**Kick-off: small pneumatic semi-rotary drive, half-turn version**

Builders of handling machines need a compact drive that turns a shaft half a turn and back on compressed air. They use it to turn parts over, swing small grippers and move flaps. We make pneumatic components on our own lines, and this will be a mid-priced catalogue item at 20,000 a year. Cost matters, but not more than tightness and repeatability. The tool budget is small, so shared tooling counts. Assembly is by hand at one bench, with no shimming or matching of pieces.

**Performance**
- Swing 180 degrees between fixed ends, each repeating within 1 degree.
- Theoretical torque, before friction: 2 Nm at 6 bar and 2.67 Nm at 8 bar.
- Three full cycles, out and back, per second at 6 bar.
- Shaft load at the output tip: 30 N across, 25 N along.
- Load inertia: 0.01 kg m² at 180 degrees a second, or 2 kg cm² at full speed. The customer's exhaust throttles hold the speed steady.

**Surroundings**
- Filtered air, 2.5 to 8 bar, switched by the customer's valve; 0 to 60 °C.
- Space: 60 x 60 mm across the shaft and 100 mm along it, without fittings.
- Mass: 300 g at most.

**Interfaces, fixed by equipment already in use**
- Either end face bolts to a bracket with three M4 screws, equally spaced on a 43 mm circle, one of them on the port side. The bracket has a 16 mm H8 centring recess, 3 mm deep.
- Output: 8 mm g7 shaft with one flat 1 mm deep; couplings grip 14 mm of the flat.
- Rear: 6 mm square for a lever or sensor flag 5 mm thick.
- Two M5 ports to ISO 16030, both on the same side, so that the hoses leave together.

**Design reasoning**

**Half a turn inside 60 mm**

Two newton-metres over half a turn is 6.3 J per swing, so at 6 bar any drive has to sweep about 10.5 cm³. The question is which shape holds that volume.

A rack and pinion is the obvious candidate. On an 8 mm shaft the pinion can't be much under 12 mm pitch diameter, which makes the stroke π x 6 = 19 mm. Between the pistons I need stroke plus pinion, 31 mm. Two 6 mm pistons, the stroke again and two 4 mm caps bring the body to about 70 mm across the shaft. The limit is 60. Two opposed vanes would double the torque, but each then has less than 180 degrees between its dividers. So it is a single vane, swinging round a hub between the two sides of one fixed divider.

The mounting circle sets the bore. The M4 holes sit at radius 21.5, and the housing joint with its seal must fit inside them. With a 32 mm bore, the joint's centring step and O-ring gland end at radius 18.1, and the mounting holes, 4.2 mm wide there, begin at 19.4. A 36 mm bore would run the gland into them. The hub is 18 mm, which leaves 2.5 mm of plastic over a 13 mm spline. Torque then comes from length: with 40 mm, 0.6 x 40 x (16² − 9²)/2 = 2.1 Nm. The chamber's rounded corners take about 2%, which leaves 2.06 Nm at 6 bar and 2.7 Nm at 8 bar.

**Where to split the housing**

A tube with two end caps would put a seam in both corners of the chamber, just where a vane seal is weakest. Two halves that meet in the middle have one seam, which the lips cross straight, and each chamber end can have a turned 3 mm corner radius. The bearing seat and the chamber can also be bored in one clamping.

Both halves are die-cast A380, machined and painted. They share their outside, coring and all machining except the joint, so one die can serve both if it leaves stock for the step. The cast wall would be some 10 mm thick, so six slots are cored into each joint face to keep it sound. The slots end up hidden.

The front half has a step that enters a recess in the rear half with 0.06 mm of play. The halves seat only on the step's tip, a ring 0.9 mm wide; the faces outside the step stay 0.1 mm apart. Three M4 x 45 screws at 1.5 Nm pull about 1.9 kN each, which is nearly 60 MPa on that ring. Air at 8 bar pushes the halves apart with only 0.64 kN. The tight seam stops air from creeping behind the vane's lips, and a 34.5 x 1 O-ring round the step seals to the outside. The web between gland and screw hole is only 0.75 mm thick below the edge break, and sees about 0.8 x 18.1/0.75 = 19 MPa at most.

**Carrying the vane**

The air doesn't only turn the rotor, it also pushes it sideways. At mid-swing the pressure acts over 25 mm of height, from the top of the hub to the vane's tip: 0.8 x 40 x 25 = 800 N, or 400 N per bearing. The 30 N at the tip adds 30 x 70/45 = 47 N at the front. Plain bushes would cost 600 N x 0.1 x 4 mm = 0.24 Nm at 6 bar, over a tenth of the torque. I take shielded 688 ball bearings, 8 x 16 x 5. Their static rating is about 590 N, so the margin is only 1.3. Anything larger in diameter eats into the end wall where the seals run.

The outer rings are pressed in from inside, against a shoulder. The shaft slips into the inner rings, so no fitting force passes through the balls. Its two collars lie between the rings with 0.1 mm of end play, and thrust either way goes into a housing shoulder. Those shoulder depths and the collar distance are held to 0.02 and 0.03 mm, so that the screws never clamp through the balls. They have to be gauged.

The shaft is C45, turned, milled, ground and nickel-plated. The vane core, in PA6-GF30, is moulded directly onto its spline and into two grooves, which removes backlash and a fastening step.

**Holding the divider still**

A key groove along the bore would cut through the joint's step, which is only 1.3 mm thick, and open the seam. Casting the divider in place would leave a bore that can't be turned. So the divider is a separate arc of PA6-GF30, moulded round two hardened 3 x 45 dowel pins. They reach 2.5 mm into both end walls and also clock the halves.

The same arc carries the end stops. The worst inertia gives ½ x 0.01 x 3.14² = 0.05 J, and I estimate the blow at 650 N with 8 bar behind it. If the pins took it alone, the nearer one would carry 650 x 19.8/15.9 = 810 N, or 57 MPa in shear at each end. The ribs lean on the bore after 0.1 mm and relieve them. Bending is the harder load: I estimate up to 360 MPa in the pins, still to be tested.

On each stop sits a 2 mm cushion of 95 Shore A TPU. Its face stands 0.15 mm early, so that its give and the pins' play fall within the 180 degrees at 6 bar.

**Keeping the air on its own side**

The vane's seal has thin lips that lean toward the air, so pressure closes them. Lips at the hub's ends shut the way to the bearings. The divider's seal is one closed bead, squeezed 0.35 mm against bore, end walls and hub. Air doesn't help it, so that squeeze has to cover all scatter. Both are 80 Shore A TPU, moulded over their cores and greased. The hub stays bare, so the bead slides on hard plastic.

Each half has one M5 port, 18 degrees off the top. The ports lie on opposite sides of the divider's seal and about 20 mm apart, which leaves room for two fittings and hoses. A 2.5 mm passage leads between the divider's ribs and through windows in stop plate and cushion to the vane's flank, so a vane on its stop can't shut its own supply. Six swings a second need 65 cm³/s, about 13 m/s in that passage.

**Putting it together**

1. Press a bearing into each half, and push the greased cushions into the divider.
2. Lay the greased divider on the hub from the side, and roll the O-ring onto the step.
3. Lower rotor and divider together into the front half through a lead-in sleeve.
4. Guide the rear half down on two rods in the mounting holes until the pins enter.
5. Drop in three nuts, tighten three screws with threadlocker, and test angle, starting pressure and leakage.

For service, three screws open it; rotor and divider are changed as complete units.

**Check against the brief**

- Theoretical torque: met, 2.06 Nm at 6 bar and 2.7 Nm at 8 bar. I estimate 1.8 Nm usable at 6 bar, to be tested.
- Swing and repeatability: to be tested. I expect 179.3 degrees at 2.5 bar and 180.3 at 8 bar.
- Three cycles a second: the air passages allow it, as 13 m/s costs only about ½ x 8.3 x 13² = 700 Pa of the 6 bar; to be tested under load.
- Starting at 2.5 bar: to be tested. I estimate 0.36 Nm of breakaway against 0.86 Nm available.
- Shaft loads: met statically, 447 of 590 N at the worse bearing. The 25 N along doesn't raise that, as 0.6 x 447 + 0.5 x 25 is only 281 N. The margin is thin, and bearing life is to be tested.
- Inertia: 0.05 J at the slow rating and 0.036 J for 2 kg cm² at full speed. The stops are made for 0.05 J, so the slow rating leaves no margin, and the 650 N is an estimate: not shown yet. Before release the blow has to be measured, and the pins, their holes and the stop plates worked out for it. Without throttles a load arrives faster and can overload them.
- 0 to 60 °C: to be tested, mainly for the divider's bead.
- Tightness: open. The bead's 0.35 mm has to be set against the scatter of divider, hub and bore, and leakage measured. The brief names no leakage limit, so I have to ask for one.
- Space: met, 52.5 x 53.8 mm across and 90 mm long.
- Mass: met, about 263 g, of which the halves are 161 g and the shaft 51 g.
- Bracket, shaft, square and ports: met, with a 16 f8 boss 2.5 mm high, three M4 on 43 mm, a shaft of 7.980 to 7.992 mm, 5 mm of full M5 thread, a flat 16 mm long and a square 7 mm long.
- Tooling: one die shape and five moulds, not costed.
- Hand assembly without shims or matching: met, as long as the bearing shoulders and collars are gauged; 0.1 − 2 x 0.02 − 0.03 = 0.03 mm of end play is then left at worst. Whether one bench can build 20,000 a year isn't known until the steps are timed.
- Cost: not costed.

With the air off, only seal friction holds the shaft, so a raised flap or gripper could drop on someone's hand. The brief asks for no brake, so the catalogue and manual carry this warning to builders: "Without air, the drive doesn't hold its load. Secure any load that can fall."

design.py (build123d, millimetres) builds the pieces and their assembly, and ends with product, the parts list, where each made piece names the folder of its shop programs. Its other words: bodies: what moves as one, the first standing still; joins: how the copies of a body hold; joints: a tree, each at 0 in the pose drawn; stops: copies that meet at the end of a range; order: each copy with the way it comes from, and how far; show: about six seconds of the product at work; stands: false if it is held, hung or bolted down; mounted: what a wall, door or bench holds; in_place: wound, tied or threaded where it sits; yearly: how many are made in a year; spec: the ratings, loads, sizes and flows of such a product; drives: what moves each axis; tools: tool points with their payload; tolerances: datums, sizes and fits that matter, by piece.

FILE: design.py
"""Pneumatic single-vane semi-rotary drive, size 16, 180 degrees.

Every piece is built about the shaft's axis: z along the shaft from the housing's joint, +y toward the ports.
"""
from functools import cache
from math import cos, radians, sin, sqrt, tan

from build123d import *


# Housing, outside
BODY_D = 52.5  # at the joint
HALF = 26.5  # joint to mounting face
DRAFT = 1
TAPER_Z = 19  # where the barrel turns in toward the rim
RIM_D, RIM_Z = 51.2, 23.5
DOME_R, DOME_D, DOME_Z = 100, 23, 26.1  # crown radius, and where it leaves the land
LAND_W, LAND_R, LAND_CORNER = 25.4, 27.5, 0.8  # land and port strip, at the joint
PAD_W, PAD_IN, PAD_BOW, PAD_CORNER = 9.8, 14.6, 16, 0.6
PAD_ANGLES = (210, 330)
EDGE_BREAK, BLEND = 0.2, 0.8
RIM_BLEND, FOOT_BLEND = 0.4, 0.25  # edge of the dome, and foot of the land and the pads
BOSS_D, BOSS_H, BOSS_BLEND = 16 - 0.03, 2.5, 0.4  # centring boss, 16 f8, left bare of paint
BOSS_Z = HALF + BOSS_H
RING_D, RING_DEPTH = 13.6, 0.15  # fine V-groove in the boss's face
OPENING_D = 10

# Mounting holes, ISO 261 M4
MOUNT_PCD, MOUNT_START = 43, 90
MOUNT_D, MOUNT_PITCH, MOUNT_SINK_D = 4, 0.7, 5
MOUNT_DEPTH, MOUNT_RELIEF_D = 7.5, 4.2

# Clamping screws, ISO 4762 M4, and nuts, ISO 4032 M4
SCREW_PCD, SCREW_START = 42, 30
SCREW_D, SCREW_HOLE_D = 4, 4.3
SCREW_L = 45
HEAD_D, HEAD_H, SOCKET_AF, SOCKET_DEPTH = 7, 4, 3, 2.2
NUT_AF, NUT_H, NUT_SINK_D = 7, 3.2, 5
POCKET_AF = 7.2
POCKET_CORNER = 0.5
POCKET_Z = 20.5  # floor of the pockets

# Air ports, ISO 16030 M5, with a flat seat for the fitting's sealing ring; it is shallow, so that the fitting's hexagon clears the strip
PORT_ANGLE, PORT_Z = 108, 5.5
PORT_SEAT_D, PORT_SEAT_R = 8.5, 27.05
PORT_D, PORT_PITCH, PORT_SINK_D = 5, 0.8, 5.4
PORT_DEPTH, PASSAGE_D = 5, 2.5  # full thread for a stud of 4
TAP_LEAD, CHIP_ROOM = 3, 1.5  # pitches that a tap goes past the full thread, and the drill past the tap
PORT_DRILL_DEPTH = PORT_DEPTH + (TAP_LEAD + CHIP_ROOM) * PORT_PITCH
DRILL_POINT = 118

# Chamber: 0.6 MPa x (40 x (16^2 - 9^2) / 2 - 73 for the corners) = 2.06 Nm, and 10.8 cm3 a swing
BORE_D, HUB_D, CHAMBER_L, CORNER_R = 32, 18, 40, 3
MOUTH_L, MOUTH_ANGLE = 0.5, 10  # lead-in of the bore, so shallow that the lips follow it across the seam
# The halves seat only on the tip of the centring step. The screws press it with about 55 MPa, which shuts the seam behind the lips.
STEP_D, STEP_H, STEP_PLAY = 34.7, 2.8, 0.06
JOINT_GAP = 0.1  # the faces outside the step stay apart at every tolerance
ORING_D, ORING_CORD, GLAND_D, GLAND_DEPTH = 34.5, 1, 36.2, 1.4  # seal to the outside, squeezed by 22 %
CORING_R, CORING_W, CORING_DEPTH, CORING_BLEND = 21.5, 4.8, 20.4, 0.5  # hidden slots keep the die-cast wall thin enough to be sound
CORING_SPANS = ((-13, 9), (51, 91), (125, 129), (171, 193), (227, 249), (291, 313))  # degrees, with a wall of 1.5 or more to pockets and port
LEAD_IN = 0.3
SWING = 180
BORE_R, HUB_R, WALL_Z, JOINT_Z = BORE_D / 2, HUB_D / 2, CHAMBER_L / 2, JOINT_GAP / 2
MOUTH_R = BORE_R + MOUTH_L * tan(radians(MOUTH_ANGLE))

# Ball bearings, ISO 15 size 688 with shields; each is drawn as two rings, without balls and cage
BEARING_D, BEARING_W, INNER_RING_D, SHIELD_D = 16, 5, 10.6, 14
SEAT_Z = WALL_Z + BEARING_W
SEAT_D = BEARING_D - 0.01  # 16 M7
SEAT_BAND, SEAT_PLACE = [-0.008, 0.01], 0.02  # M7 about that size, and the shoulder's depth from the joint's seat
RELIEF_D, RELIEF_DEPTH = 13, 0.3  # clears the inner ring

# Shaft
SHAFT_D, FRONT_OUT, REAR_OUT = 8, 21, 16
END_D = SHAFT_D - 0.02  # 8 g7 once plated; it slips into the bearings, so that no fitting force passes through their balls
END_BAND = [0, 0.012]  # over the plating: within g7, and under the bearing's least bore
FLAT_DEPTH, TIP_CHAMFER = 1, 0.3
FLAT_L = 16
SQUARE_AF, SQUARE_D, SQUARE_L, SQUARE_CHAMFER = 6, 7.2, 7, 0.7
CENTRE_D, CENTRE_PILOT_D, CENTRE_DEPTH = 4.25, 2, 3.5  # DIN 332 A 2 x 4.25
SPLINE_D, SPLINE_Z = 13, 19.3
TOOTH_W, SLOT_W, SLOT_Y, REBATE_X = 3, 3, 4.8, 4.6  # six teeth, between a slot and two rebates on each side
LOCK_D, LOCK_W, LOCK_Z = 11.2, 3, 10  # two grooves in the teeth lock the moulded vane lengthwise
COLLAR_D, END_PLAY = 9.4, 0.1  # between the inner rings
COLLAR_PLACE = 0.03  # from collar to collar, so that the screws never clamp through the balls
COLLAR_Z = WALL_Z - END_PLAY / 2
FRONT_TIP, REAR_TIP = HALF + FRONT_OUT, -HALF - REAR_OUT

# Vane. A seal's section is given as (x, how far it reaches past the chamber's wall).
CORE_HUB_Z, CORE_END_D = 18.6, 15.4
HUB_FLAT = 1.2  # the hub's flanks run straight so far past its axis, which puts the mould's parting beyond the divider's track
BLADE_T, BLADE_GAP, TONGUE_T, TONGUE_GAP = 6, 2.3, 1.4, 1.3
DIMPLES, DIMPLE_W, DIMPLE_L, DIMPLE_R, DIMPLE_PITCH, BLADE_WEB = 5, 2.4, 5, 11.3, 6.6, 3
GATE_PAD_L, GATE_PAD_R = 4, 10.6  # a notch in the blade's middle takes the seal's gate
LIP_PRELOAD, LIP_TIP = 0.25, 0.45  # how far the wall bends a lip, and its thickness at the edge
LIP_X, STEM_X = 2.5, 1.4
LIP_BACK = ((0.9, -0.6), (LIP_X, LIP_PRELOAD))
LIP_UNDERSIDE = ((STEM_X, -1.15), (LIP_X, LIP_PRELOAD - LIP_TIP))
RING_LIP_R, RING_ROOT_R = 9.9, 8.5
SEAL_GATE_D = 1.1  # each seal's gate is trimmed to a dimple, off its sealing faces

# Divider: one arc from stop to stop, on two hardened dowel pins, DIN 6325 3 m6 x 45, that reach into both end walls and clock the halves
PIN_D, PIN_L, PIN_R, PIN_ANGLE = 3, 45, 12.4, 50
PIN_HOLE_D, PIN_HOLE_DEPTH, PIN_SINK_D = PIN_D + 0.07, 3.5, 3.9  # reamed; the play takes up the moulded distance of the pins
BACK_PLAY, SIDE_PLAY = 0.1, 0.2  # to the bore, on which the ribs lean under a blow, and to each end wall
SHELL_R, SHELL_END_R, SHELL_END_Z = 9.6, 10.4, 18  # inside of the arc, wider at the ring lips
SPINE_T, CHANNEL_W, CRADLE_T = 4.4, 5.4, 0.6
RIB_T, RIB_PITCH, RIBS, RIB_BLEND = 1.8, 7, 6, 0.4
BEAD_SQUEEZE, BEAD_CREST, BEAD_W, BEAD_FOOT, GROOVE_DEPTH = 0.35, 0.25, 2.4, 1.5, 0.6
BEAD_BEVEL = (1.1, 1.5)  # across and along the chamber, the slope of a ring lip as fitted
CREST_BEVEL = (1.3, 1.8)  # longer at the crest, so that it doesn't fold the thin ring lips
TAB_X, TAB_W, TAB_T = SPINE_T / 2, 2.4, 0.6  # takes the bead's gate

# End stops. They are made for 0.05 J: the rated 0.01 kg m2 at 180 degrees a second, or 2.8 kg cm2 at full speed.
STOP_FORCE = 650  # N, that blow with 8 bar behind it
CUSHION_T, CUSHION_W, CUSHION_L, CUSHION_X = 2, 4.2, 34, 11.8
CUSHION_GIVE = 0.15  # the pins' play and the half degree of cushioning, which both lie within the swing
STOP_PLATE_T = 2.4
WINDOW_W, WINDOW_L = 2.4, 4  # air way through plate and cushion
STUD_D, BARB_D, BARB_H = 2.2, 2.6, 1.3
STOP_FACE = BLADE_T / 2 - CUSHION_GIVE + CUSHION_T
STOP_BACK = STOP_FACE + STOP_PLATE_T
WINDOW_Z, STUD_Z = RIB_PITCH, 2 * RIB_PITCH

SLOPE = tan(radians(DRAFT))
UP = (Align.CENTER, Align.CENTER, Align.MIN)
DOWN = (Align.CENTER, Align.CENTER, Align.MAX)


def polar(r, angle, z=0):
    return Vector(r * cos(radians(angle)), r * sin(radians(angle)), z)


def point_length(d, angle=DRILL_POINT):
    """Height of a drill's or countersink's cone."""
    return d / 2 / tan(radians(angle / 2))


MOUNT_PLACES = [polar(MOUNT_PCD / 2, MOUNT_START + 120 * k) for k in range(3)]
SCREW_PLACES = [polar(SCREW_PCD / 2, SCREW_START + 120 * k) for k in range(3)]
PIN_PLACES = [polar(PIN_R, angle) for angle in (PIN_ANGLE, 180 - PIN_ANGLE)]
VANE_GATE = Plane((STEM_X, (BLADE_GAP - BORE_R - GATE_PAD_R) / 2, 0), z_dir=(1, 0, 0))
BEAD_GATE = Plane((TAB_X - SEAL_GATE_D / 2 - 0.1, BORE_R - BEAD_FOOT + TAB_T, 0), z_dir=(0, 1, 0))
PORT_PLANE = Plane(polar(PORT_SEAT_R, PORT_ANGLE, PORT_Z), x_dir=(0, 0, 1), z_dir=polar(1, PORT_ANGLE))


def half_section(points, plane=Plane.XZ):
    """A closed outline of (radius, height) points, to be revolved."""
    with BuildSketch(plane) as section:
        with BuildLine():
            Polyline(*points, close=True)
        make_face()
    return section.sketch


def chamber_room(gap=0, end_gap=0):
    """The chamber with its rounded corners, smaller by gap at the bore and by end_gap at each end."""
    with BuildPart(mode=Mode.PRIVATE) as room:
        Cylinder(BORE_R - gap, CHAMBER_L - 2 * end_gap, rotation=(0, 0, -90))
        fillet(room.edges().filter_by(GeomType.CIRCLE), CORNER_R)
    return room.part


def blade_outline(x, inner, outer, half_length, corner):
    """A section along the chamber at x, from y = inner to outer, with its outer corners rounded."""
    with BuildSketch(Plane.YZ.offset(x), mode=Mode.PRIVATE) as outline:
        with Locations(((inner + outer) / 2, 0)):
            Rectangle(abs(outer - inner), 2 * half_length)
        fillet(outline.vertices().group_by(Axis.X)[-1 if outer > inner else 0], corner)
    return outline.sketch


def lip_outline(x, reach):
    """The vane's seal at x: it grows out of the hub, and reaches so far past bore and end walls."""
    return blade_outline(x, -SPLINE_D / 2, -sqrt((BORE_R + reach) ** 2 - x**2), WALL_Z + reach, CORNER_R + reach)


def bead_outline(x, reach, bevel=BEAD_BEVEL):
    """The divider's seal at x: it reaches so far past hub, bore and end walls, and is bevelled where it meets the ring lips."""
    inner, outer, end = HUB_R - reach, BORE_R + reach, WALL_Z + reach
    side = [(inner, end - bevel[1]), (inner + bevel[0], end), (outer, end)]
    with BuildSketch(Plane.YZ.offset(x), mode=Mode.PRIVATE) as outline:
        with BuildLine():
            Polyline(*side, *[(y, -z) for y, z in reversed(side)], close=True)
        make_face()
        fillet(outline.vertices().group_by(Axis.X)[-1], CORNER_R + reach)
    return outline.sketch


def land_outline():
    """The U-shaped land, which runs on along the barrel as the port strip."""
    with BuildSketch(mode=Mode.PRIVATE) as land:
        Rectangle(LAND_W, BODY_D, align=(Align.CENTER, Align.MIN))
        Circle(LAND_W / 2)
        Circle(LAND_R, mode=Mode.INTERSECT)
        fillet([v for v in land.vertices() if v.Y > LAND_R / 2], LAND_CORNER)
    return land.sketch


def pad_outlines():
    """Two mounting pads with bowed inner ends."""
    with BuildSketch(mode=Mode.PRIVATE) as pad:
        with Locations((PAD_IN + PAD_BOW, 0)):
            Circle(PAD_BOW)
        Rectangle(BODY_D + PAD_W, PAD_W, mode=Mode.INTERSECT)
        fillet(pad.vertices().group_by(Axis.X)[0], PAD_CORNER)
    with BuildSketch(Plane.XY.offset(TAPER_Z - 1), mode=Mode.PRIVATE) as pads:
        for angle in PAD_ANGLES:
            add(pad.sketch, rotation=angle)
    return pads.sketch


def housing_outside(top=HALF):
    """The skin that both halves share, up to the mounting face at top."""
    taper_r = BODY_D / 2 - TAPER_Z * SLOPE
    with BuildPart(mode=Mode.PRIVATE) as skin:
        Cone(BODY_D / 2, BODY_D / 2 - top * SLOPE, top, align=UP, rotation=(0, 0, 90))
        # The domed end and its tapered rim leave the pads standing.
        with BuildPart(mode=Mode.SUBTRACT):
            with BuildSketch(Plane.YZ):
                with BuildLine():
                    RadiusArc((DOME_D / 2, DOME_Z), (RIM_D / 2, RIM_Z), DOME_R)
                    Polyline((RIM_D / 2, RIM_Z), (taper_r, TAPER_Z), (BODY_D, TAPER_Z), (BODY_D, top + 1),
                             (DOME_D / 2, top + 1), (DOME_D / 2, DOME_Z))
                make_face()
            revolve(axis=Axis.Z)
            extrude(pad_outlines(), HALF / 2, taper=DRAFT, mode=Mode.SUBTRACT)
        extrude(land_outline(), top, taper=DRAFT)
        fillet([e for e in skin.faces().filter_by(GeomType.REVOLUTION).edges() if e.geom_type != GeomType.CIRCLE], FOOT_BLEND)
        fillet(skin.edges().filter_by(GeomType.CIRCLE).filter_by_position(Axis.Z, RIM_Z - 0.01, RIM_Z + 0.01), RIM_BLEND)
        # Hexagon pockets for screw heads or nuts
        with BuildSketch(Plane.XY.offset(top)) as pockets:
            with Locations(*[(p.X, p.Y) for p in SCREW_PLACES]):
                RegularPolygon(POCKET_AF / 2 + (top - POCKET_Z) * SLOPE, 6, major_radius=False)
            fillet(pockets.vertices(), POCKET_CORNER + (top - POCKET_Z) * SLOPE)
        extrude(amount=POCKET_Z - top, taper=DRAFT, mode=Mode.SUBTRACT)
        # Cored slots in the joint face
        with BuildSketch():
            for start, end in CORING_SPANS:
                SlotArc(Edge.make_circle(CORING_R, start_angle=start, end_angle=end), CORING_W)
        extrude(amount=CORING_DEPTH, dir=(0, 0, 1), taper=1.5 * DRAFT, mode=Mode.SUBTRACT)
        fillet(skin.edges(Select.LAST).group_by(Axis.Z)[-1], CORING_BLEND)
    return skin.part


@cache
def housing_half():
    """A half with all that is machined in it, but for the centring step."""
    port_core_r = (PORT_D - PORT_PITCH) / 2
    with BuildPart(mode=Mode.PRIVATE) as half:
        add(housing_outside())
        split(bisect_by=Plane.XY.offset(JOINT_Z))
        chamfer([e for f in half.faces().filter_by(Plane.XY).group_by(Axis.Z)[-1] for e in f.outer_wire().edges()], EDGE_BREAK)
        with Locations((0, 0, HALF)):
            Cylinder(BOSS_D / 2, BOSS_H, align=UP)
        fillet(half.edges(Select.LAST).filter_by(GeomType.CIRCLE).sort_by(Axis.Z)[0], BOSS_BLEND)
        chamfer(half.edges().sort_by(Axis.Z)[-1], EDGE_BREAK)
        # Chamber, bearing seat and shaft opening
        add(chamber_room(), mode=Mode.SUBTRACT)
        revolve(half_section([
            (0, WALL_Z), (SEAT_D / 2 + LEAD_IN, WALL_Z), (SEAT_D / 2, WALL_Z + LEAD_IN), (SEAT_D / 2, SEAT_Z),
            (RELIEF_D / 2, SEAT_Z), (RELIEF_D / 2, SEAT_Z + RELIEF_DEPTH), (OPENING_D / 2, SEAT_Z + RELIEF_DEPTH),
            (OPENING_D / 2, BOSS_Z), (0, BOSS_Z)]), Axis.Z, mode=Mode.SUBTRACT)
        revolve(half_section([(RING_D / 2, BOSS_Z - RING_DEPTH), (RING_D / 2 + RING_DEPTH, BOSS_Z), (RING_D / 2 - RING_DEPTH, BOSS_Z)]),
                Axis.Z, mode=Mode.SUBTRACT)
        # Blind holes for the divider's dowel pins
        pin_floor, sink_z = WALL_Z + PIN_HOLE_DEPTH, WALL_Z + (PIN_SINK_D - PIN_HOLE_D) / 2
        for place in PIN_PLACES:
            revolve(half_section([(0, WALL_Z - 0.5), (PIN_SINK_D / 2 + 0.5, WALL_Z - 0.5), (PIN_HOLE_D / 2, sink_z), (PIN_HOLE_D / 2, pin_floor),
                                  (0, pin_floor + point_length(PIN_HOLE_D))], Plane(place, x_dir=(1, 0, 0), z_dir=(0, -1, 0))),
                    Axis(place, (0, 0, 1)), mode=Mode.SUBTRACT)
        # Clamping holes, and mounting holes that run through and are relieved behind their thread
        with Locations(*SCREW_PLACES):
            Cylinder(SCREW_HOLE_D / 2, HALF, align=UP, mode=Mode.SUBTRACT)
        with Locations(*MOUNT_PLACES):
            with Locations((0, 0, HALF)):
                CounterSinkHole(MOUNT_D / 2, MOUNT_SINK_D / 2, HALF, counter_sink_angle=90)
            Cylinder(MOUNT_RELIEF_D / 2, HALF - MOUNT_DEPTH, align=UP, mode=Mode.SUBTRACT)
        # Air port: seat, thread and the passage into the chamber
        with Locations(PORT_PLANE):
            Cylinder(PORT_SEAT_D / 2, 2, align=UP, mode=Mode.SUBTRACT)
            CounterSinkHole(PORT_D / 2, PORT_SINK_D / 2, PORT_DEPTH, counter_sink_angle=90)
            Cylinder(port_core_r, PORT_DRILL_DEPTH, align=DOWN, mode=Mode.SUBTRACT)
            with Locations((0, 0, -PORT_DRILL_DEPTH)):
                Cone(0, port_core_r, point_length(2 * port_core_r), align=DOWN, mode=Mode.SUBTRACT)
            Cylinder(PASSAGE_D / 2, PORT_SEAT_R - HUB_R, align=DOWN, mode=Mode.SUBTRACT)
    return half.part


def make_front_housing():
    """Carries the centring step, whose tip is the seat of the joint."""
    step_r = (STEP_D - STEP_PLAY) / 2
    with BuildPart() as housing:
        add(housing_half())
        revolve(half_section([(BORE_R, JOINT_Z), (step_r, JOINT_Z), (step_r, LEAD_IN - STEP_H), (step_r - LEAD_IN, -STEP_H),
                              (MOUTH_R, -STEP_H), (BORE_R, MOUTH_L - STEP_H)]), Axis.Z)
    return housing.part


def make_rear_housing():
    """Takes the centring step, behind the gland of the O-ring."""
    with BuildPart() as housing:
        add(housing_half())
        revolve(half_section([(0, JOINT_Z), (GLAND_D / 2 + EDGE_BREAK, JOINT_Z), (GLAND_D / 2, JOINT_Z + LEAD_IN), (GLAND_D / 2, GLAND_DEPTH),
                              (STEP_D / 2, GLAND_DEPTH), (STEP_D / 2, STEP_H), (MOUTH_R, STEP_H), (BORE_R, STEP_H + MOUTH_L), (0, STEP_H + MOUTH_L)]),
                Axis.Z, mode=Mode.SUBTRACT)
    return housing.part


@cache
def make_shaft():
    r, square_r, shoulder = END_D / 2, SQUARE_D / 2, REAR_TIP + SQUARE_L
    cone = point_length(CENTRE_D - CENTRE_PILOT_D, 60)
    centre_hole = [(0, CENTRE_DEPTH + point_length(CENTRE_PILOT_D)), (CENTRE_PILOT_D / 2, CENTRE_DEPTH), (CENTRE_PILOT_D / 2, cone), (CENTRE_D / 2, 0)]
    middle = [(r, COLLAR_Z), (COLLAR_D / 2, COLLAR_Z), (COLLAR_D / 2, SPLINE_Z), (SPLINE_D / 2, SPLINE_Z), (SPLINE_D / 2, LOCK_Z + LOCK_W / 2),
              (LOCK_D / 2, LOCK_Z + LOCK_W / 2), (LOCK_D / 2, LOCK_Z - LOCK_W / 2), (SPLINE_D / 2, LOCK_Z - LOCK_W / 2)]
    with BuildPart() as shaft:
        revolve(half_section([
            *[(x, FRONT_TIP - depth) for x, depth in centre_hole], (r - TIP_CHAMFER, FRONT_TIP), (r, FRONT_TIP - TIP_CHAMFER),
            *middle, *[(x, -z) for x, z in reversed(middle)],
            (r, shoulder + r - square_r), (square_r, shoulder), (square_r, REAR_TIP + SQUARE_CHAMFER), (square_r - SQUARE_CHAMFER, REAR_TIP),
            *[(x, REAR_TIP + depth) for x, depth in reversed(centre_hole)]]), Axis.Z)
        # Spline
        with BuildSketch():
            with Locations((0, SLOT_Y)):
                Rectangle(SLOT_W, SPLINE_D, align=(Align.CENTER, Align.MIN))
            with Locations((REBATE_X, TOOTH_W / 2)):
                Rectangle(SPLINE_D, SPLINE_D, align=Align.MIN)
            mirror(about=Plane.YZ)
            mirror(about=Plane.XZ)
        extrude(amount=SPLINE_Z, both=True, mode=Mode.SUBTRACT)
        # Flat on the output end, chamfered at the tip
        flat = FLAT_DEPTH - SHAFT_D / 2
        extrude(half_section([(-SHAFT_D, FRONT_TIP - FLAT_L), (flat, FRONT_TIP - FLAT_L), (flat, FRONT_TIP - TIP_CHAMFER),
                              (flat + TIP_CHAMFER, FRONT_TIP), (-SHAFT_D, FRONT_TIP)], Plane.YZ), SHAFT_D, both=True, mode=Mode.SUBTRACT)
        # Square on the rear end
        with BuildSketch(Plane.XY.offset(REAR_TIP)):
            Circle(SHAFT_D)
            Rectangle(SQUARE_AF, SQUARE_AF, rotation=45, mode=Mode.SUBTRACT)
        extrude(amount=SQUARE_L, mode=Mode.SUBTRACT)
    return shaft.part


@cache
def vane_body():
    """Hub, blade and the tongue that carries the lips. The bare hub is the hard track of the divider's bead."""
    with BuildPart(mode=Mode.PRIVATE) as body:
        Cylinder(HUB_R, 2 * CORE_HUB_Z, rotation=(0, 0, -90))
        Box(HUB_D, HUB_FLAT, 2 * CORE_HUB_Z, align=(Align.CENTER, Align.MAX, Align.CENTER))
        Cylinder(CORE_END_D / 2, 2 * SPLINE_Z, rotation=(0, 0, -90))
        for thickness, gap in ((BLADE_T, BLADE_GAP), (TONGUE_T, TONGUE_GAP)):
            extrude(blade_outline(0, -SPLINE_D / 2, gap - BORE_R, WALL_Z - gap, CORNER_R - gap), thickness / 2, both=True, taper=DRAFT)
        # Dimples in both flanks keep the blade's wall even; the notch for the seal's gate stands for the middle one.
        for side in (1, -1):
            flank = Plane((side * BLADE_T / 2, 0, 0), x_dir=(0, -1, 0), z_dir=(side, 0, 0))
            with BuildSketch(flank):
                with Locations(*[(DIMPLE_R, k * DIMPLE_PITCH) for k in range(-(DIMPLES // 2), DIMPLES // 2 + 1) if k]):
                    RectangleRounded(DIMPLE_W, DIMPLE_L, BLEND)
            extrude(amount=(BLADE_WEB - BLADE_T) / 2, taper=3 * DRAFT, mode=Mode.SUBTRACT)
            with BuildSketch(flank):
                with Locations((GATE_PAD_R, 0)):
                    RectangleRounded(BORE_R - GATE_PAD_R, GATE_PAD_L, BLEND, align=(Align.MIN, Align.CENTER))
            extrude(amount=(TONGUE_T - BLADE_T) / 2, taper=3 * DRAFT, mode=Mode.SUBTRACT)
    return body.part


def make_vane_core():
    """Moulded on the spline, so that it has no backlash."""
    with BuildPart() as core:
        add(vane_body())
        add(make_shaft(), mode=Mode.SUBTRACT)
    return core.part


def hub_end(points):
    """A solid about the axis with the same outline of (radius, height) points at both ends."""
    with BuildPart(mode=Mode.PRIVATE) as solid:
        revolve(half_section([*points, *[(r, -z) for r, z in reversed(points)]], Plane.YZ), Axis.Z)
    return solid.part


def lip_backs():
    """The vane's lips as far as their faces toward the wall, with the valley between them."""
    with BuildPart(mode=Mode.PRIVATE) as backs:
        loft([lip_outline(x, reach) for x, reach in [*[(-x, reach) for x, reach in reversed(LIP_BACK)], *LIP_BACK]], ruled=True)
    return backs.part


def make_vane_seal():
    """Thin lips that lean toward the air, which presses them on the wall. Their rounded corners lead them into the bore."""
    edge_z = WALL_Z + LIP_PRELOAD
    with BuildPart() as seal:
        # A lip toward each chamber, on a stem that wraps the tongue
        add(lip_backs())
        for side in (1, -1):
            loft([lip_outline(side * x, reach) for x, reach in LIP_UNDERSIDE], ruled=True, mode=Mode.SUBTRACT)
        # A flared ring lip at each end of the hub shuts the way to the bearing.
        add(hub_end([(0, edge_z), (RING_LIP_R, edge_z), (RING_LIP_R, edge_z - LIP_TIP), (HUB_R, CORE_HUB_Z)]))
        for end in (Plane.YZ, Plane.YZ.rotated((0, 180, 0))):
            revolve(half_section([(0, SPLINE_Z), (RING_ROOT_R, SPLINE_Z), (RING_LIP_R, edge_z), (RING_LIP_R, edge_z + 1), (0, edge_z + 1)], end),
                    Axis.Z, mode=Mode.SUBTRACT)
        add(vane_body(), mode=Mode.SUBTRACT)
        with Locations(VANE_GATE):
            Cone(0, SEAL_GATE_D / 2, point_length(SEAL_GATE_D), align=DOWN, mode=Mode.SUBTRACT)
    return seal.part


def rib_gap():
    """One air way between two ribs. It widens by the draft, and leaves the shell, which cradles the pin up to its middle."""
    pin, depth = PIN_PLACES[0], BORE_R - STOP_BACK
    with BuildPart(mode=Mode.PRIVATE) as gap:
        with BuildSketch() as way:
            with Locations((SPINE_T / 2, STOP_BACK)):
                Rectangle(BORE_R, BORE_R, align=Align.MIN)
            Circle(PIN_R, mode=Mode.SUBTRACT)
            Rectangle(2 * (pin.X + CRADLE_T) + PIN_D, 2 * pin.Y, mode=Mode.SUBTRACT)
            fillet([v for v in way.vertices() if Vector(v).length < BORE_R], RIB_BLEND + 0.05)
        extrude(amount=RIB_PITCH, both=True)
        with BuildSketch(Plane.XZ.offset(-BORE_R)):
            Rectangle(2 * BORE_D, RIB_PITCH - RIB_T + 2 * depth * SLOPE)
        extrude(amount=depth + 1, taper=DRAFT, mode=Mode.INTERSECT)
        flanks = gap.faces().sort_by(Axis.Z)
        fillet([e for e in flanks[0].edges() + flanks[-1].edges() if e.center().Y < BORE_R - 0.1 and e.center().X < BORE_R], RIB_BLEND)
    return gap.part


@cache
def divider_body():
    """A shell along the hub with a stop plate at each side, ribs that lean on the bore, and a grooved spine for the bead."""
    front = Plane.XZ.offset(-STOP_FACE)
    with BuildPart(mode=Mode.PRIVATE) as body:
        add(chamber_room(BACK_PLAY, SIDE_PLAY))
        add(hub_end([(0, WALL_Z), (SHELL_END_R, WALL_Z), (SHELL_END_R, SPLINE_Z), (SHELL_R, SHELL_END_Z)]), mode=Mode.SUBTRACT)
        split(bisect_by=front, keep=Keep.BOTTOM)
        gap = rib_gap()
        with Locations(*[Location((0, 0, (k - (RIBS - 2) / 2) * RIB_PITCH), (0, turn, 0)) for k in range(RIBS - 1) for turn in (0, 180)]):
            add(gap, mode=Mode.SUBTRACT)
        # The channel round the spine, and the groove in it
        for width, depth in ((CHANNEL_W, BEAD_FOOT), (BEAD_W, BEAD_FOOT + GROOVE_DEPTH)):
            with BuildSketch(Plane.YZ):
                Rectangle(BORE_D, CHAMBER_L)
                add(Plane.YZ.to_local_coords(bead_outline(0, -depth)), mode=Mode.SUBTRACT)
            extrude(amount=width / 2, both=True, mode=Mode.SUBTRACT)
        # Air windows, and countersunk holes for the cushions' studs
        with BuildSketch(front):
            with GridLocations(2 * CUSHION_X, 2 * WINDOW_Z, 2, 2):
                RectangleRounded(WINDOW_W, WINDOW_L, BLEND)
        extrude(amount=-STOP_PLATE_T, mode=Mode.SUBTRACT)
        with Locations(front), GridLocations(2 * CUSHION_X, 2 * STUD_Z, 2, 2):
            CounterSinkHole(STUD_D / 2, STUD_D / 2 + LEAD_IN, STOP_PLATE_T, counter_sink_angle=60)
    return body.part


def make_dowel_pin():
    with BuildPart() as pin:
        Cylinder(PIN_D / 2, PIN_L, align=UP)
        chamfer(pin.edges().filter_by(GeomType.CIRCLE), LEAD_IN)
    return pin.part


def make_divider_core():
    """Moulded round both dowel pins."""
    with BuildPart() as core:
        add(divider_body())
        with Locations(*PIN_PLACES):
            Cylinder(PIN_D / 2, PIN_L, rotation=(0, 0, -90), mode=Mode.SUBTRACT)
    return core.part


def make_divider_seal():
    """One closed bead round the spine: it stands still on bore and end walls, and slides on the hard hub."""
    flank = ((BEAD_CREST / 2, BEAD_SQUEEZE, CREST_BEVEL), (BEAD_W / 2, -BEAD_FOOT, BEAD_BEVEL))
    with BuildPart() as seal:
        loft([bead_outline(*section) for section in [*[(-x, reach, bevel) for x, reach, bevel in reversed(flank)], *flank]], ruled=True)
        # The gate's tab lies on the spine, below the crest.
        with Locations((0, BORE_R - BEAD_FOOT, 0)):
            Box(TAB_X, TAB_T, TAB_W, align=(Align.MIN, Align.MIN, Align.CENTER))
        extrude(bead_outline(0, -BEAD_FOOT - GROOVE_DEPTH), BEAD_W, both=True, mode=Mode.SUBTRACT)
        with Locations(BEAD_GATE):
            Cone(0, SEAL_GATE_D / 2, point_length(SEAL_GATE_D), align=DOWN, mode=Mode.SUBTRACT)
    return seal.part


def make_cushion():
    """Gives about half a degree under the vane; two barbed studs hold it on the stop plate."""
    with BuildPart() as cushion:
        with BuildSketch(Plane.XZ.offset(-STOP_FACE)):
            with Locations((CUSHION_X, 0)):
                RectangleRounded(CUSHION_W, CUSHION_L, 1)
            # Notches let the air from the windows out along the vane.
            with Locations((CUSHION_X - WINDOW_W / 2 + CUSHION_W / 2, 0)), GridLocations(0, 2 * WINDOW_Z, 1, 2):
                RectangleRounded(CUSHION_W, WINDOW_L, BLEND, mode=Mode.SUBTRACT)
        extrude(amount=CUSHION_T)
        for z in (-STUD_Z, STUD_Z):
            foot = Plane((CUSHION_X, STOP_FACE, z), x_dir=(0, 0, 1), z_dir=(-1, 0, 0))
            revolve(half_section([(0, 0), (STUD_D / 2, 0), (STUD_D / 2, STOP_PLATE_T), (BARB_D / 2, STOP_PLATE_T), (BARB_D / 2, STOP_PLATE_T + LEAD_IN),
                                  (STUD_D / 2 - LEAD_IN, STOP_PLATE_T + BARB_H), (0, STOP_PLATE_T + BARB_H)], foot), Axis(foot.origin, foot.y_dir))
    return cushion.part


def make_bearing_inner_ring():
    with BuildPart() as ring:
        Cylinder(INNER_RING_D / 2, BEARING_W, align=UP)
        Cylinder(SHAFT_D / 2, BEARING_W, align=UP, mode=Mode.SUBTRACT)
        chamfer(ring.edges().filter_by(GeomType.CIRCLE).group_by(SortBy.RADIUS)[0], EDGE_BREAK)
    return ring.part


def make_bearing_outer_ring():
    with BuildPart() as ring:
        Cylinder(BEARING_D / 2, BEARING_W, align=UP)
        chamfer(ring.edges().filter_by(GeomType.CIRCLE), EDGE_BREAK)
        Cylinder(INNER_RING_D / 2 + 0.1, BEARING_W, align=UP, mode=Mode.SUBTRACT)
        with Locations((0, 0, 0), (0, 0, BEARING_W)):
            Cylinder(SHIELD_D / 2, 0.6, mode=Mode.SUBTRACT)
    return ring.part


def make_o_ring():
    with BuildPart() as ring:
        Torus((ORING_D + ORING_CORD) / 2, ORING_CORD / 2)
    return ring.part


def make_screw():
    with BuildPart() as screw:
        Cylinder(HEAD_D / 2, HEAD_H, align=UP)
        fillet(screw.edges().sort_by(Axis.Z)[-1], 0.4)
        Cylinder(SCREW_D / 2, SCREW_L, align=DOWN)
        chamfer(screw.edges().sort_by(Axis.Z)[0], 0.45)
        with BuildSketch(Plane.XY.offset(HEAD_H)):
            RegularPolygon(SOCKET_AF / 2, 6, major_radius=False)
        extrude(amount=-SOCKET_DEPTH, mode=Mode.SUBTRACT)
        chamfer(screw.faces().sort_by(Axis.Z)[-1].inner_wires()[0].edges(), EDGE_BREAK)
        with Locations((0, 0, HEAD_H - SOCKET_DEPTH)):
            Cone(0, SOCKET_AF / 2 - 0.05, point_length(SOCKET_AF, 150), align=DOWN, mode=Mode.SUBTRACT)
    return screw.part


def make_nut():
    with BuildPart() as nut:
        with BuildSketch():
            RegularPolygon(NUT_AF / 2, 6, major_radius=False)
        extrude(amount=NUT_H)
        end = [(SCREW_D / 2, 0.35), (NUT_SINK_D / 2, 0), (NUT_AF / 2 - 0.1, 0), (NUT_AF / 2 + 0.9, 0.6)]
        revolve(half_section([*end, *[(r, NUT_H - z) for r, z in reversed(end)]]), Axis.Z, mode=Mode.INTERSECT)
    return nut.part


def world(end, point):
    """A point of a piece in the product's frame."""
    return list((end * Pos(point)).position)


AXIS_HEIGHT = BODY_D / 2
FRONT = Location((0, 0, AXIS_HEIGHT), (90, 0, 0))
REAR = FRONT * Rot(0, 180, 0)

if __name__ == "__main__":
    dowel_pin, cushion = make_dowel_pin(), make_cushion()
    inner_ring, outer_ring = make_bearing_inner_ring(), make_bearing_outer_ring()
    screw, nut = make_screw(), make_nut()
    assembly = Compound(children=[
        FRONT * make_front_housing(),  # Front housing-1
        REAR * make_rear_housing(),  # Rear housing-1
        REAR * Pos(0, 0, GLAND_DEPTH / 2) * make_o_ring(),  # O-ring-1
        FRONT * make_shaft(),  # Shaft-1
        FRONT * make_vane_core(),  # Vane core-1
        FRONT * make_vane_seal(),  # Vane seal-1
        FRONT * make_divider_core(),  # Divider core-1
        FRONT * make_divider_seal(),  # Divider seal-1
        *[FRONT * Pos(p.X, p.Y, -PIN_L / 2) * dowel_pin for p in PIN_PLACES],  # Dowel pin
        *[end * cushion for end in (FRONT, REAR)],  # Cushion
        *[end * Pos(0, 0, WALL_Z) * outer_ring for end in (FRONT, REAR)],  # Bearing outer ring
        *[end * Pos(0, 0, WALL_Z) * inner_ring for end in (FRONT, REAR)],  # Bearing inner ring
        *[FRONT * Pos(p.X, p.Y, POCKET_Z) * screw for p in SCREW_PLACES],  # Screw
        *[REAR * Pos(-p.X, p.Y, POCKET_Z) * nut for p in SCREW_PLACES],  # Nut
    ])

FROM_FRONT, FROM_REAR = [0, -1, 0], [0, 1, 0]
PAINT = "#c9cacc paint"  # masked: the centring boss, the chamber with its step and holes, bearing seat, joint face, port seat and threads
SEAL_SHORE_A, CUSHION_SHORE_A = 80, 95
GREASE = "lithium soap grease, NLGI 2, on synthetic hydrocarbon oil, free of silicone"

# Supply: compressed air, 2.5 to 8 bar, from a 5/2 valve outside; there is nothing electric.
# The front half's port swings the shaft anticlockwise, seen from the output end, and the rear half's port swings it back.
product = {
    "name": "Pneumatic semi-rotary vane drive, size 16, 180 degrees",
    "yearly": 20000,
    "pieces": {
        "Front housing": {"folder": "front_housing", "material": "aluminium A380", "finish": PAINT},
        "Rear housing": {"folder": "rear_housing", "material": "aluminium A380", "finish": PAINT},
        "Shaft": {"folder": "shaft", "material": "steel C45", "finish": "nickel"},
        "Vane core": {"folder": "vane_core", "material": "PA6-GF30", "finish": "black plastic"},
        "Vane seal": {"folder": "vane_seal", "material": "TPU", "shore_a": SEAL_SHORE_A, "grease": GREASE, "finish": "#e6e1d3 plastic"},
        "Divider core": {"folder": "divider_core", "material": "PA6-GF30", "finish": "white plastic"},
        "Divider seal": {"folder": "divider_seal", "material": "TPU", "shore_a": SEAL_SHORE_A, "grease": GREASE, "finish": "#e6e1d3 plastic"},
        "Cushion": {"folder": "cushion", "material": "TPU", "shore_a": CUSHION_SHORE_A, "finish": "#e6e1d3 plastic"},
        "Dowel pin": {"bought": f"hardened dowel pin {PIN_D} m6 x {PIN_L}, steel, DIN 6325", "material": "hardened steel, 60 HRC", "finish": "ground steel", "grams": 2.5},
        "Bearing outer ring": {"bought": "BEARING 688"},
        "Bearing inner ring": {"bought": "BEARING 688"},
        "O-ring": {"bought": f"ORING {ORING_D}x{ORING_CORD}", "material": "rubber NBR", "finish": "black rubber"},
        "Screw": {"bought": f"ISO4762 M{SCREW_D}x{SCREW_L}", "finish": "zinc steel"},
        "Nut": {"bought": f"ISO4032 M{SCREW_D}", "finish": "zinc steel"},
    },
    "bodies": {
        "housing": ["Front housing-1", "Rear housing-1"],
        "rotor": ["Shaft-1", "Vane core-1", "Vane seal-1", "Bearing inner ring-1", "Bearing inner ring-2"],
    },
    "joins": [
        ["Bearing outer ring-1", "Front housing-1", "press"],
        ["Bearing outer ring-2", "Rear housing-1", "press"],
        ["Vane core-1", "Shaft-1", "overmould"],
        ["Vane seal-1", "Vane core-1", "overmould"],
        ["Divider seal-1", "Divider core-1", "overmould"],
        ["Divider core-1", "Dowel pin-1", "overmould"],
        ["Divider core-1", "Dowel pin-2", "overmould"],
        ["Cushion-1", "Divider core-1", "snap"],
        ["Cushion-2", "Divider core-1", "snap"],
    ],
    "tolerances": {
        **{half: {"features": [{"at": [SEAT_D / 2, 0, SEAT_Z - BEARING_W / 2], "size": SEAT_BAND},
                               {"at": [(SEAT_D + RELIEF_D) / 4, 0, SEAT_Z], "place": SEAT_PLACE}]}
           for half in ("Front housing", "Rear housing")},
        "Shaft": {"datums": [[(END_D + COLLAR_D) / 4, 0, COLLAR_Z], [END_D / 2, 0, SEAT_Z], [REBATE_X, -SPLINE_D / 4, 0]],
                  "features": [{"at": [(END_D + COLLAR_D) / 4, 0, -COLLAR_Z], "place": COLLAR_PLACE},
                               *[{"at": [END_D / 2, 0, z], "size": END_BAND} for z in (SEAT_Z, -SEAT_Z)]]},
    },
    "joints": [{"name": "swing", "type": "hinge", "on": "housing", "moves": "rotor", "at": [0, 0, AXIS_HEIGHT], "axis": FROM_FRONT,
                "range": [-SWING / 2, SWING / 2]}],
    "stops": [
        {"joint": "swing", "at": SWING / 2, "between": ["Vane core-1", "Cushion-1"]},
        {"joint": "swing", "at": -SWING / 2, "between": ["Vane core-1", "Cushion-2"]},
    ],
    # The vane is the motor, and the housing its fixed part; it swings out and back three times a second.
    # rated and peak are the torques at 6 and 8 bar before friction, as such drives are sold. At 6 bar the vane's lips press with 0.8 N/mm,
    # a ring lip with 0.6 and the bead with 2.6; greased (friction 0.1 to 0.14) they take 0.19 to 0.27 Nm, and 1.8 Nm is left.
    "drives": [{"joint": "swing", "by": ["Front housing-1", "Vane core-1"], "rated": 2.0, "peak": 2.67, "speed": 3 * 2 * SWING, "brake": False}],
    "tools": [{"on": "Shaft-1", "at": world(FRONT, (0, 0, FRONT_TIP - FLAT_L / 2)), "payload_kg": 3}],
    "order": [
        {"group": "rotor", "steps": [{"put": ["Shaft-1"]}, {"put": ["Vane core-1"], "from": FROM_REAR, "travel": 70},
                                     {"put": ["Vane seal-1"], "in_place": "poured"}]},
        # The cushions' studs are greased before they are pushed in.
        {"group": "divider", "steps": [{"put": ["Dowel pin-1", "Dowel pin-2"]}, {"put": ["Divider core-1"], "from": FROM_REAR, "travel": 50},
                                       {"put": ["Divider seal-1"], "in_place": "poured"},
                                       {"put": ["Cushion-1", "Cushion-2"], "from": [0, 0, -1], "travel": 10}]},
        # The greased divider is laid on the hub from the side, between the ring lips, and both go into the bore together, through a lead-in sleeve.
        {"group": "works", "steps": [{"put": ["@rotor"]}, {"put": ["@divider"], "from": [0, 0, 1], "travel": 15}]},
        {"group": "rear half", "steps": [{"put": ["Rear housing-1"]},
                                         {"put": ["Bearing outer ring-2", "Bearing inner ring-2"], "from": FROM_FRONT, "travel": 30}]},
        {"put": ["Front housing-1"]},
        {"put": ["Bearing outer ring-1", "Bearing inner ring-1"], "from": FROM_REAR, "travel": 30},
        # The O-ring is greased, so that it slips into its gland as the halves close.
        {"put": ["O-ring-1"], "from": FROM_REAR, "travel": 10},
        {"put": ["@works"], "from": FROM_REAR, "travel": 55},
        # The rear half slides down two guide rods in the mounting holes, until its countersunk holes find the dowel pins.
        {"put": ["@rear half"], "from": FROM_REAR, "travel": 50},
        {"put": ["Nut-1", "Nut-2", "Nut-3"], "from": FROM_REAR, "travel": 12},
        # The screws get threadlocker, and are tightened in turn to 1.5 Nm
        {"put": ["Screw-1", "Screw-2", "Screw-3"], "from": FROM_FRONT, "travel": 55},
    ],
    "show": [
        {"move": {"swing": SWING / 2}, "seconds": 1},
        {"move": {"swing": -SWING / 2}, "seconds": 1.5},
        {"move": {"swing": SWING / 2}, "seconds": 1},
        {"move": {"swing": -SWING / 2}, "seconds": 0.8},
        {"move": {"swing": SWING / 2}, "seconds": 0.7},
        {"move": {"swing": 0}, "seconds": 1},
    ],
    "stands": False,
    "mounted": ["Rear housing-1"],
    "spec": {
        "grams": 270,
        "flows": [{"of": "air", "bar": 8, "in": world(end, polar(PORT_SEAT_R - 1, PORT_ANGLE, PORT_Z)), "out": world(end, polar((HUB_R + BORE_R) / 2, 225)), "bore": 2}
                  for end in (FRONT, REAR)],
        "work": [{"drive": "swing", "by": "fluid", "out": "swing", "travel": SWING, "newtons": 1800, "rated": 2000}],
        "loads": [{"in": "Front housing-1", "bar": 8}, {"in": "Rear housing-1", "bar": 8}, {"joint": "swing", "newton_metres": 2.67},
                  *[{"on": f"Cushion-{k}", "newtons": STOP_FORCE, "way": [0, 0, 1], "at": world(end, (CUSHION_X, STOP_FACE - CUSHION_T, 0))}
                    for k, end in enumerate((FRONT, REAR), 1)],
                  {"on": "Shaft-1", "newtons": 30, "way": [0, 0, -1], "at": world(FRONT, (0, 0, FRONT_TIP))},
                  {"on": "Shaft-1", "newtons": 25, "way": FROM_REAR, "at": world(FRONT, (0, 0, FRONT_TIP))}],
        "mates": [["Front housing-1", f"M{PORT_D}"], ["Rear housing-1", f"M{PORT_D}"], ["Front housing-1", f"PCD {MOUNT_PCD}"], ["Rear housing-1", f"PCD {MOUNT_PCD}"]],
    },
}
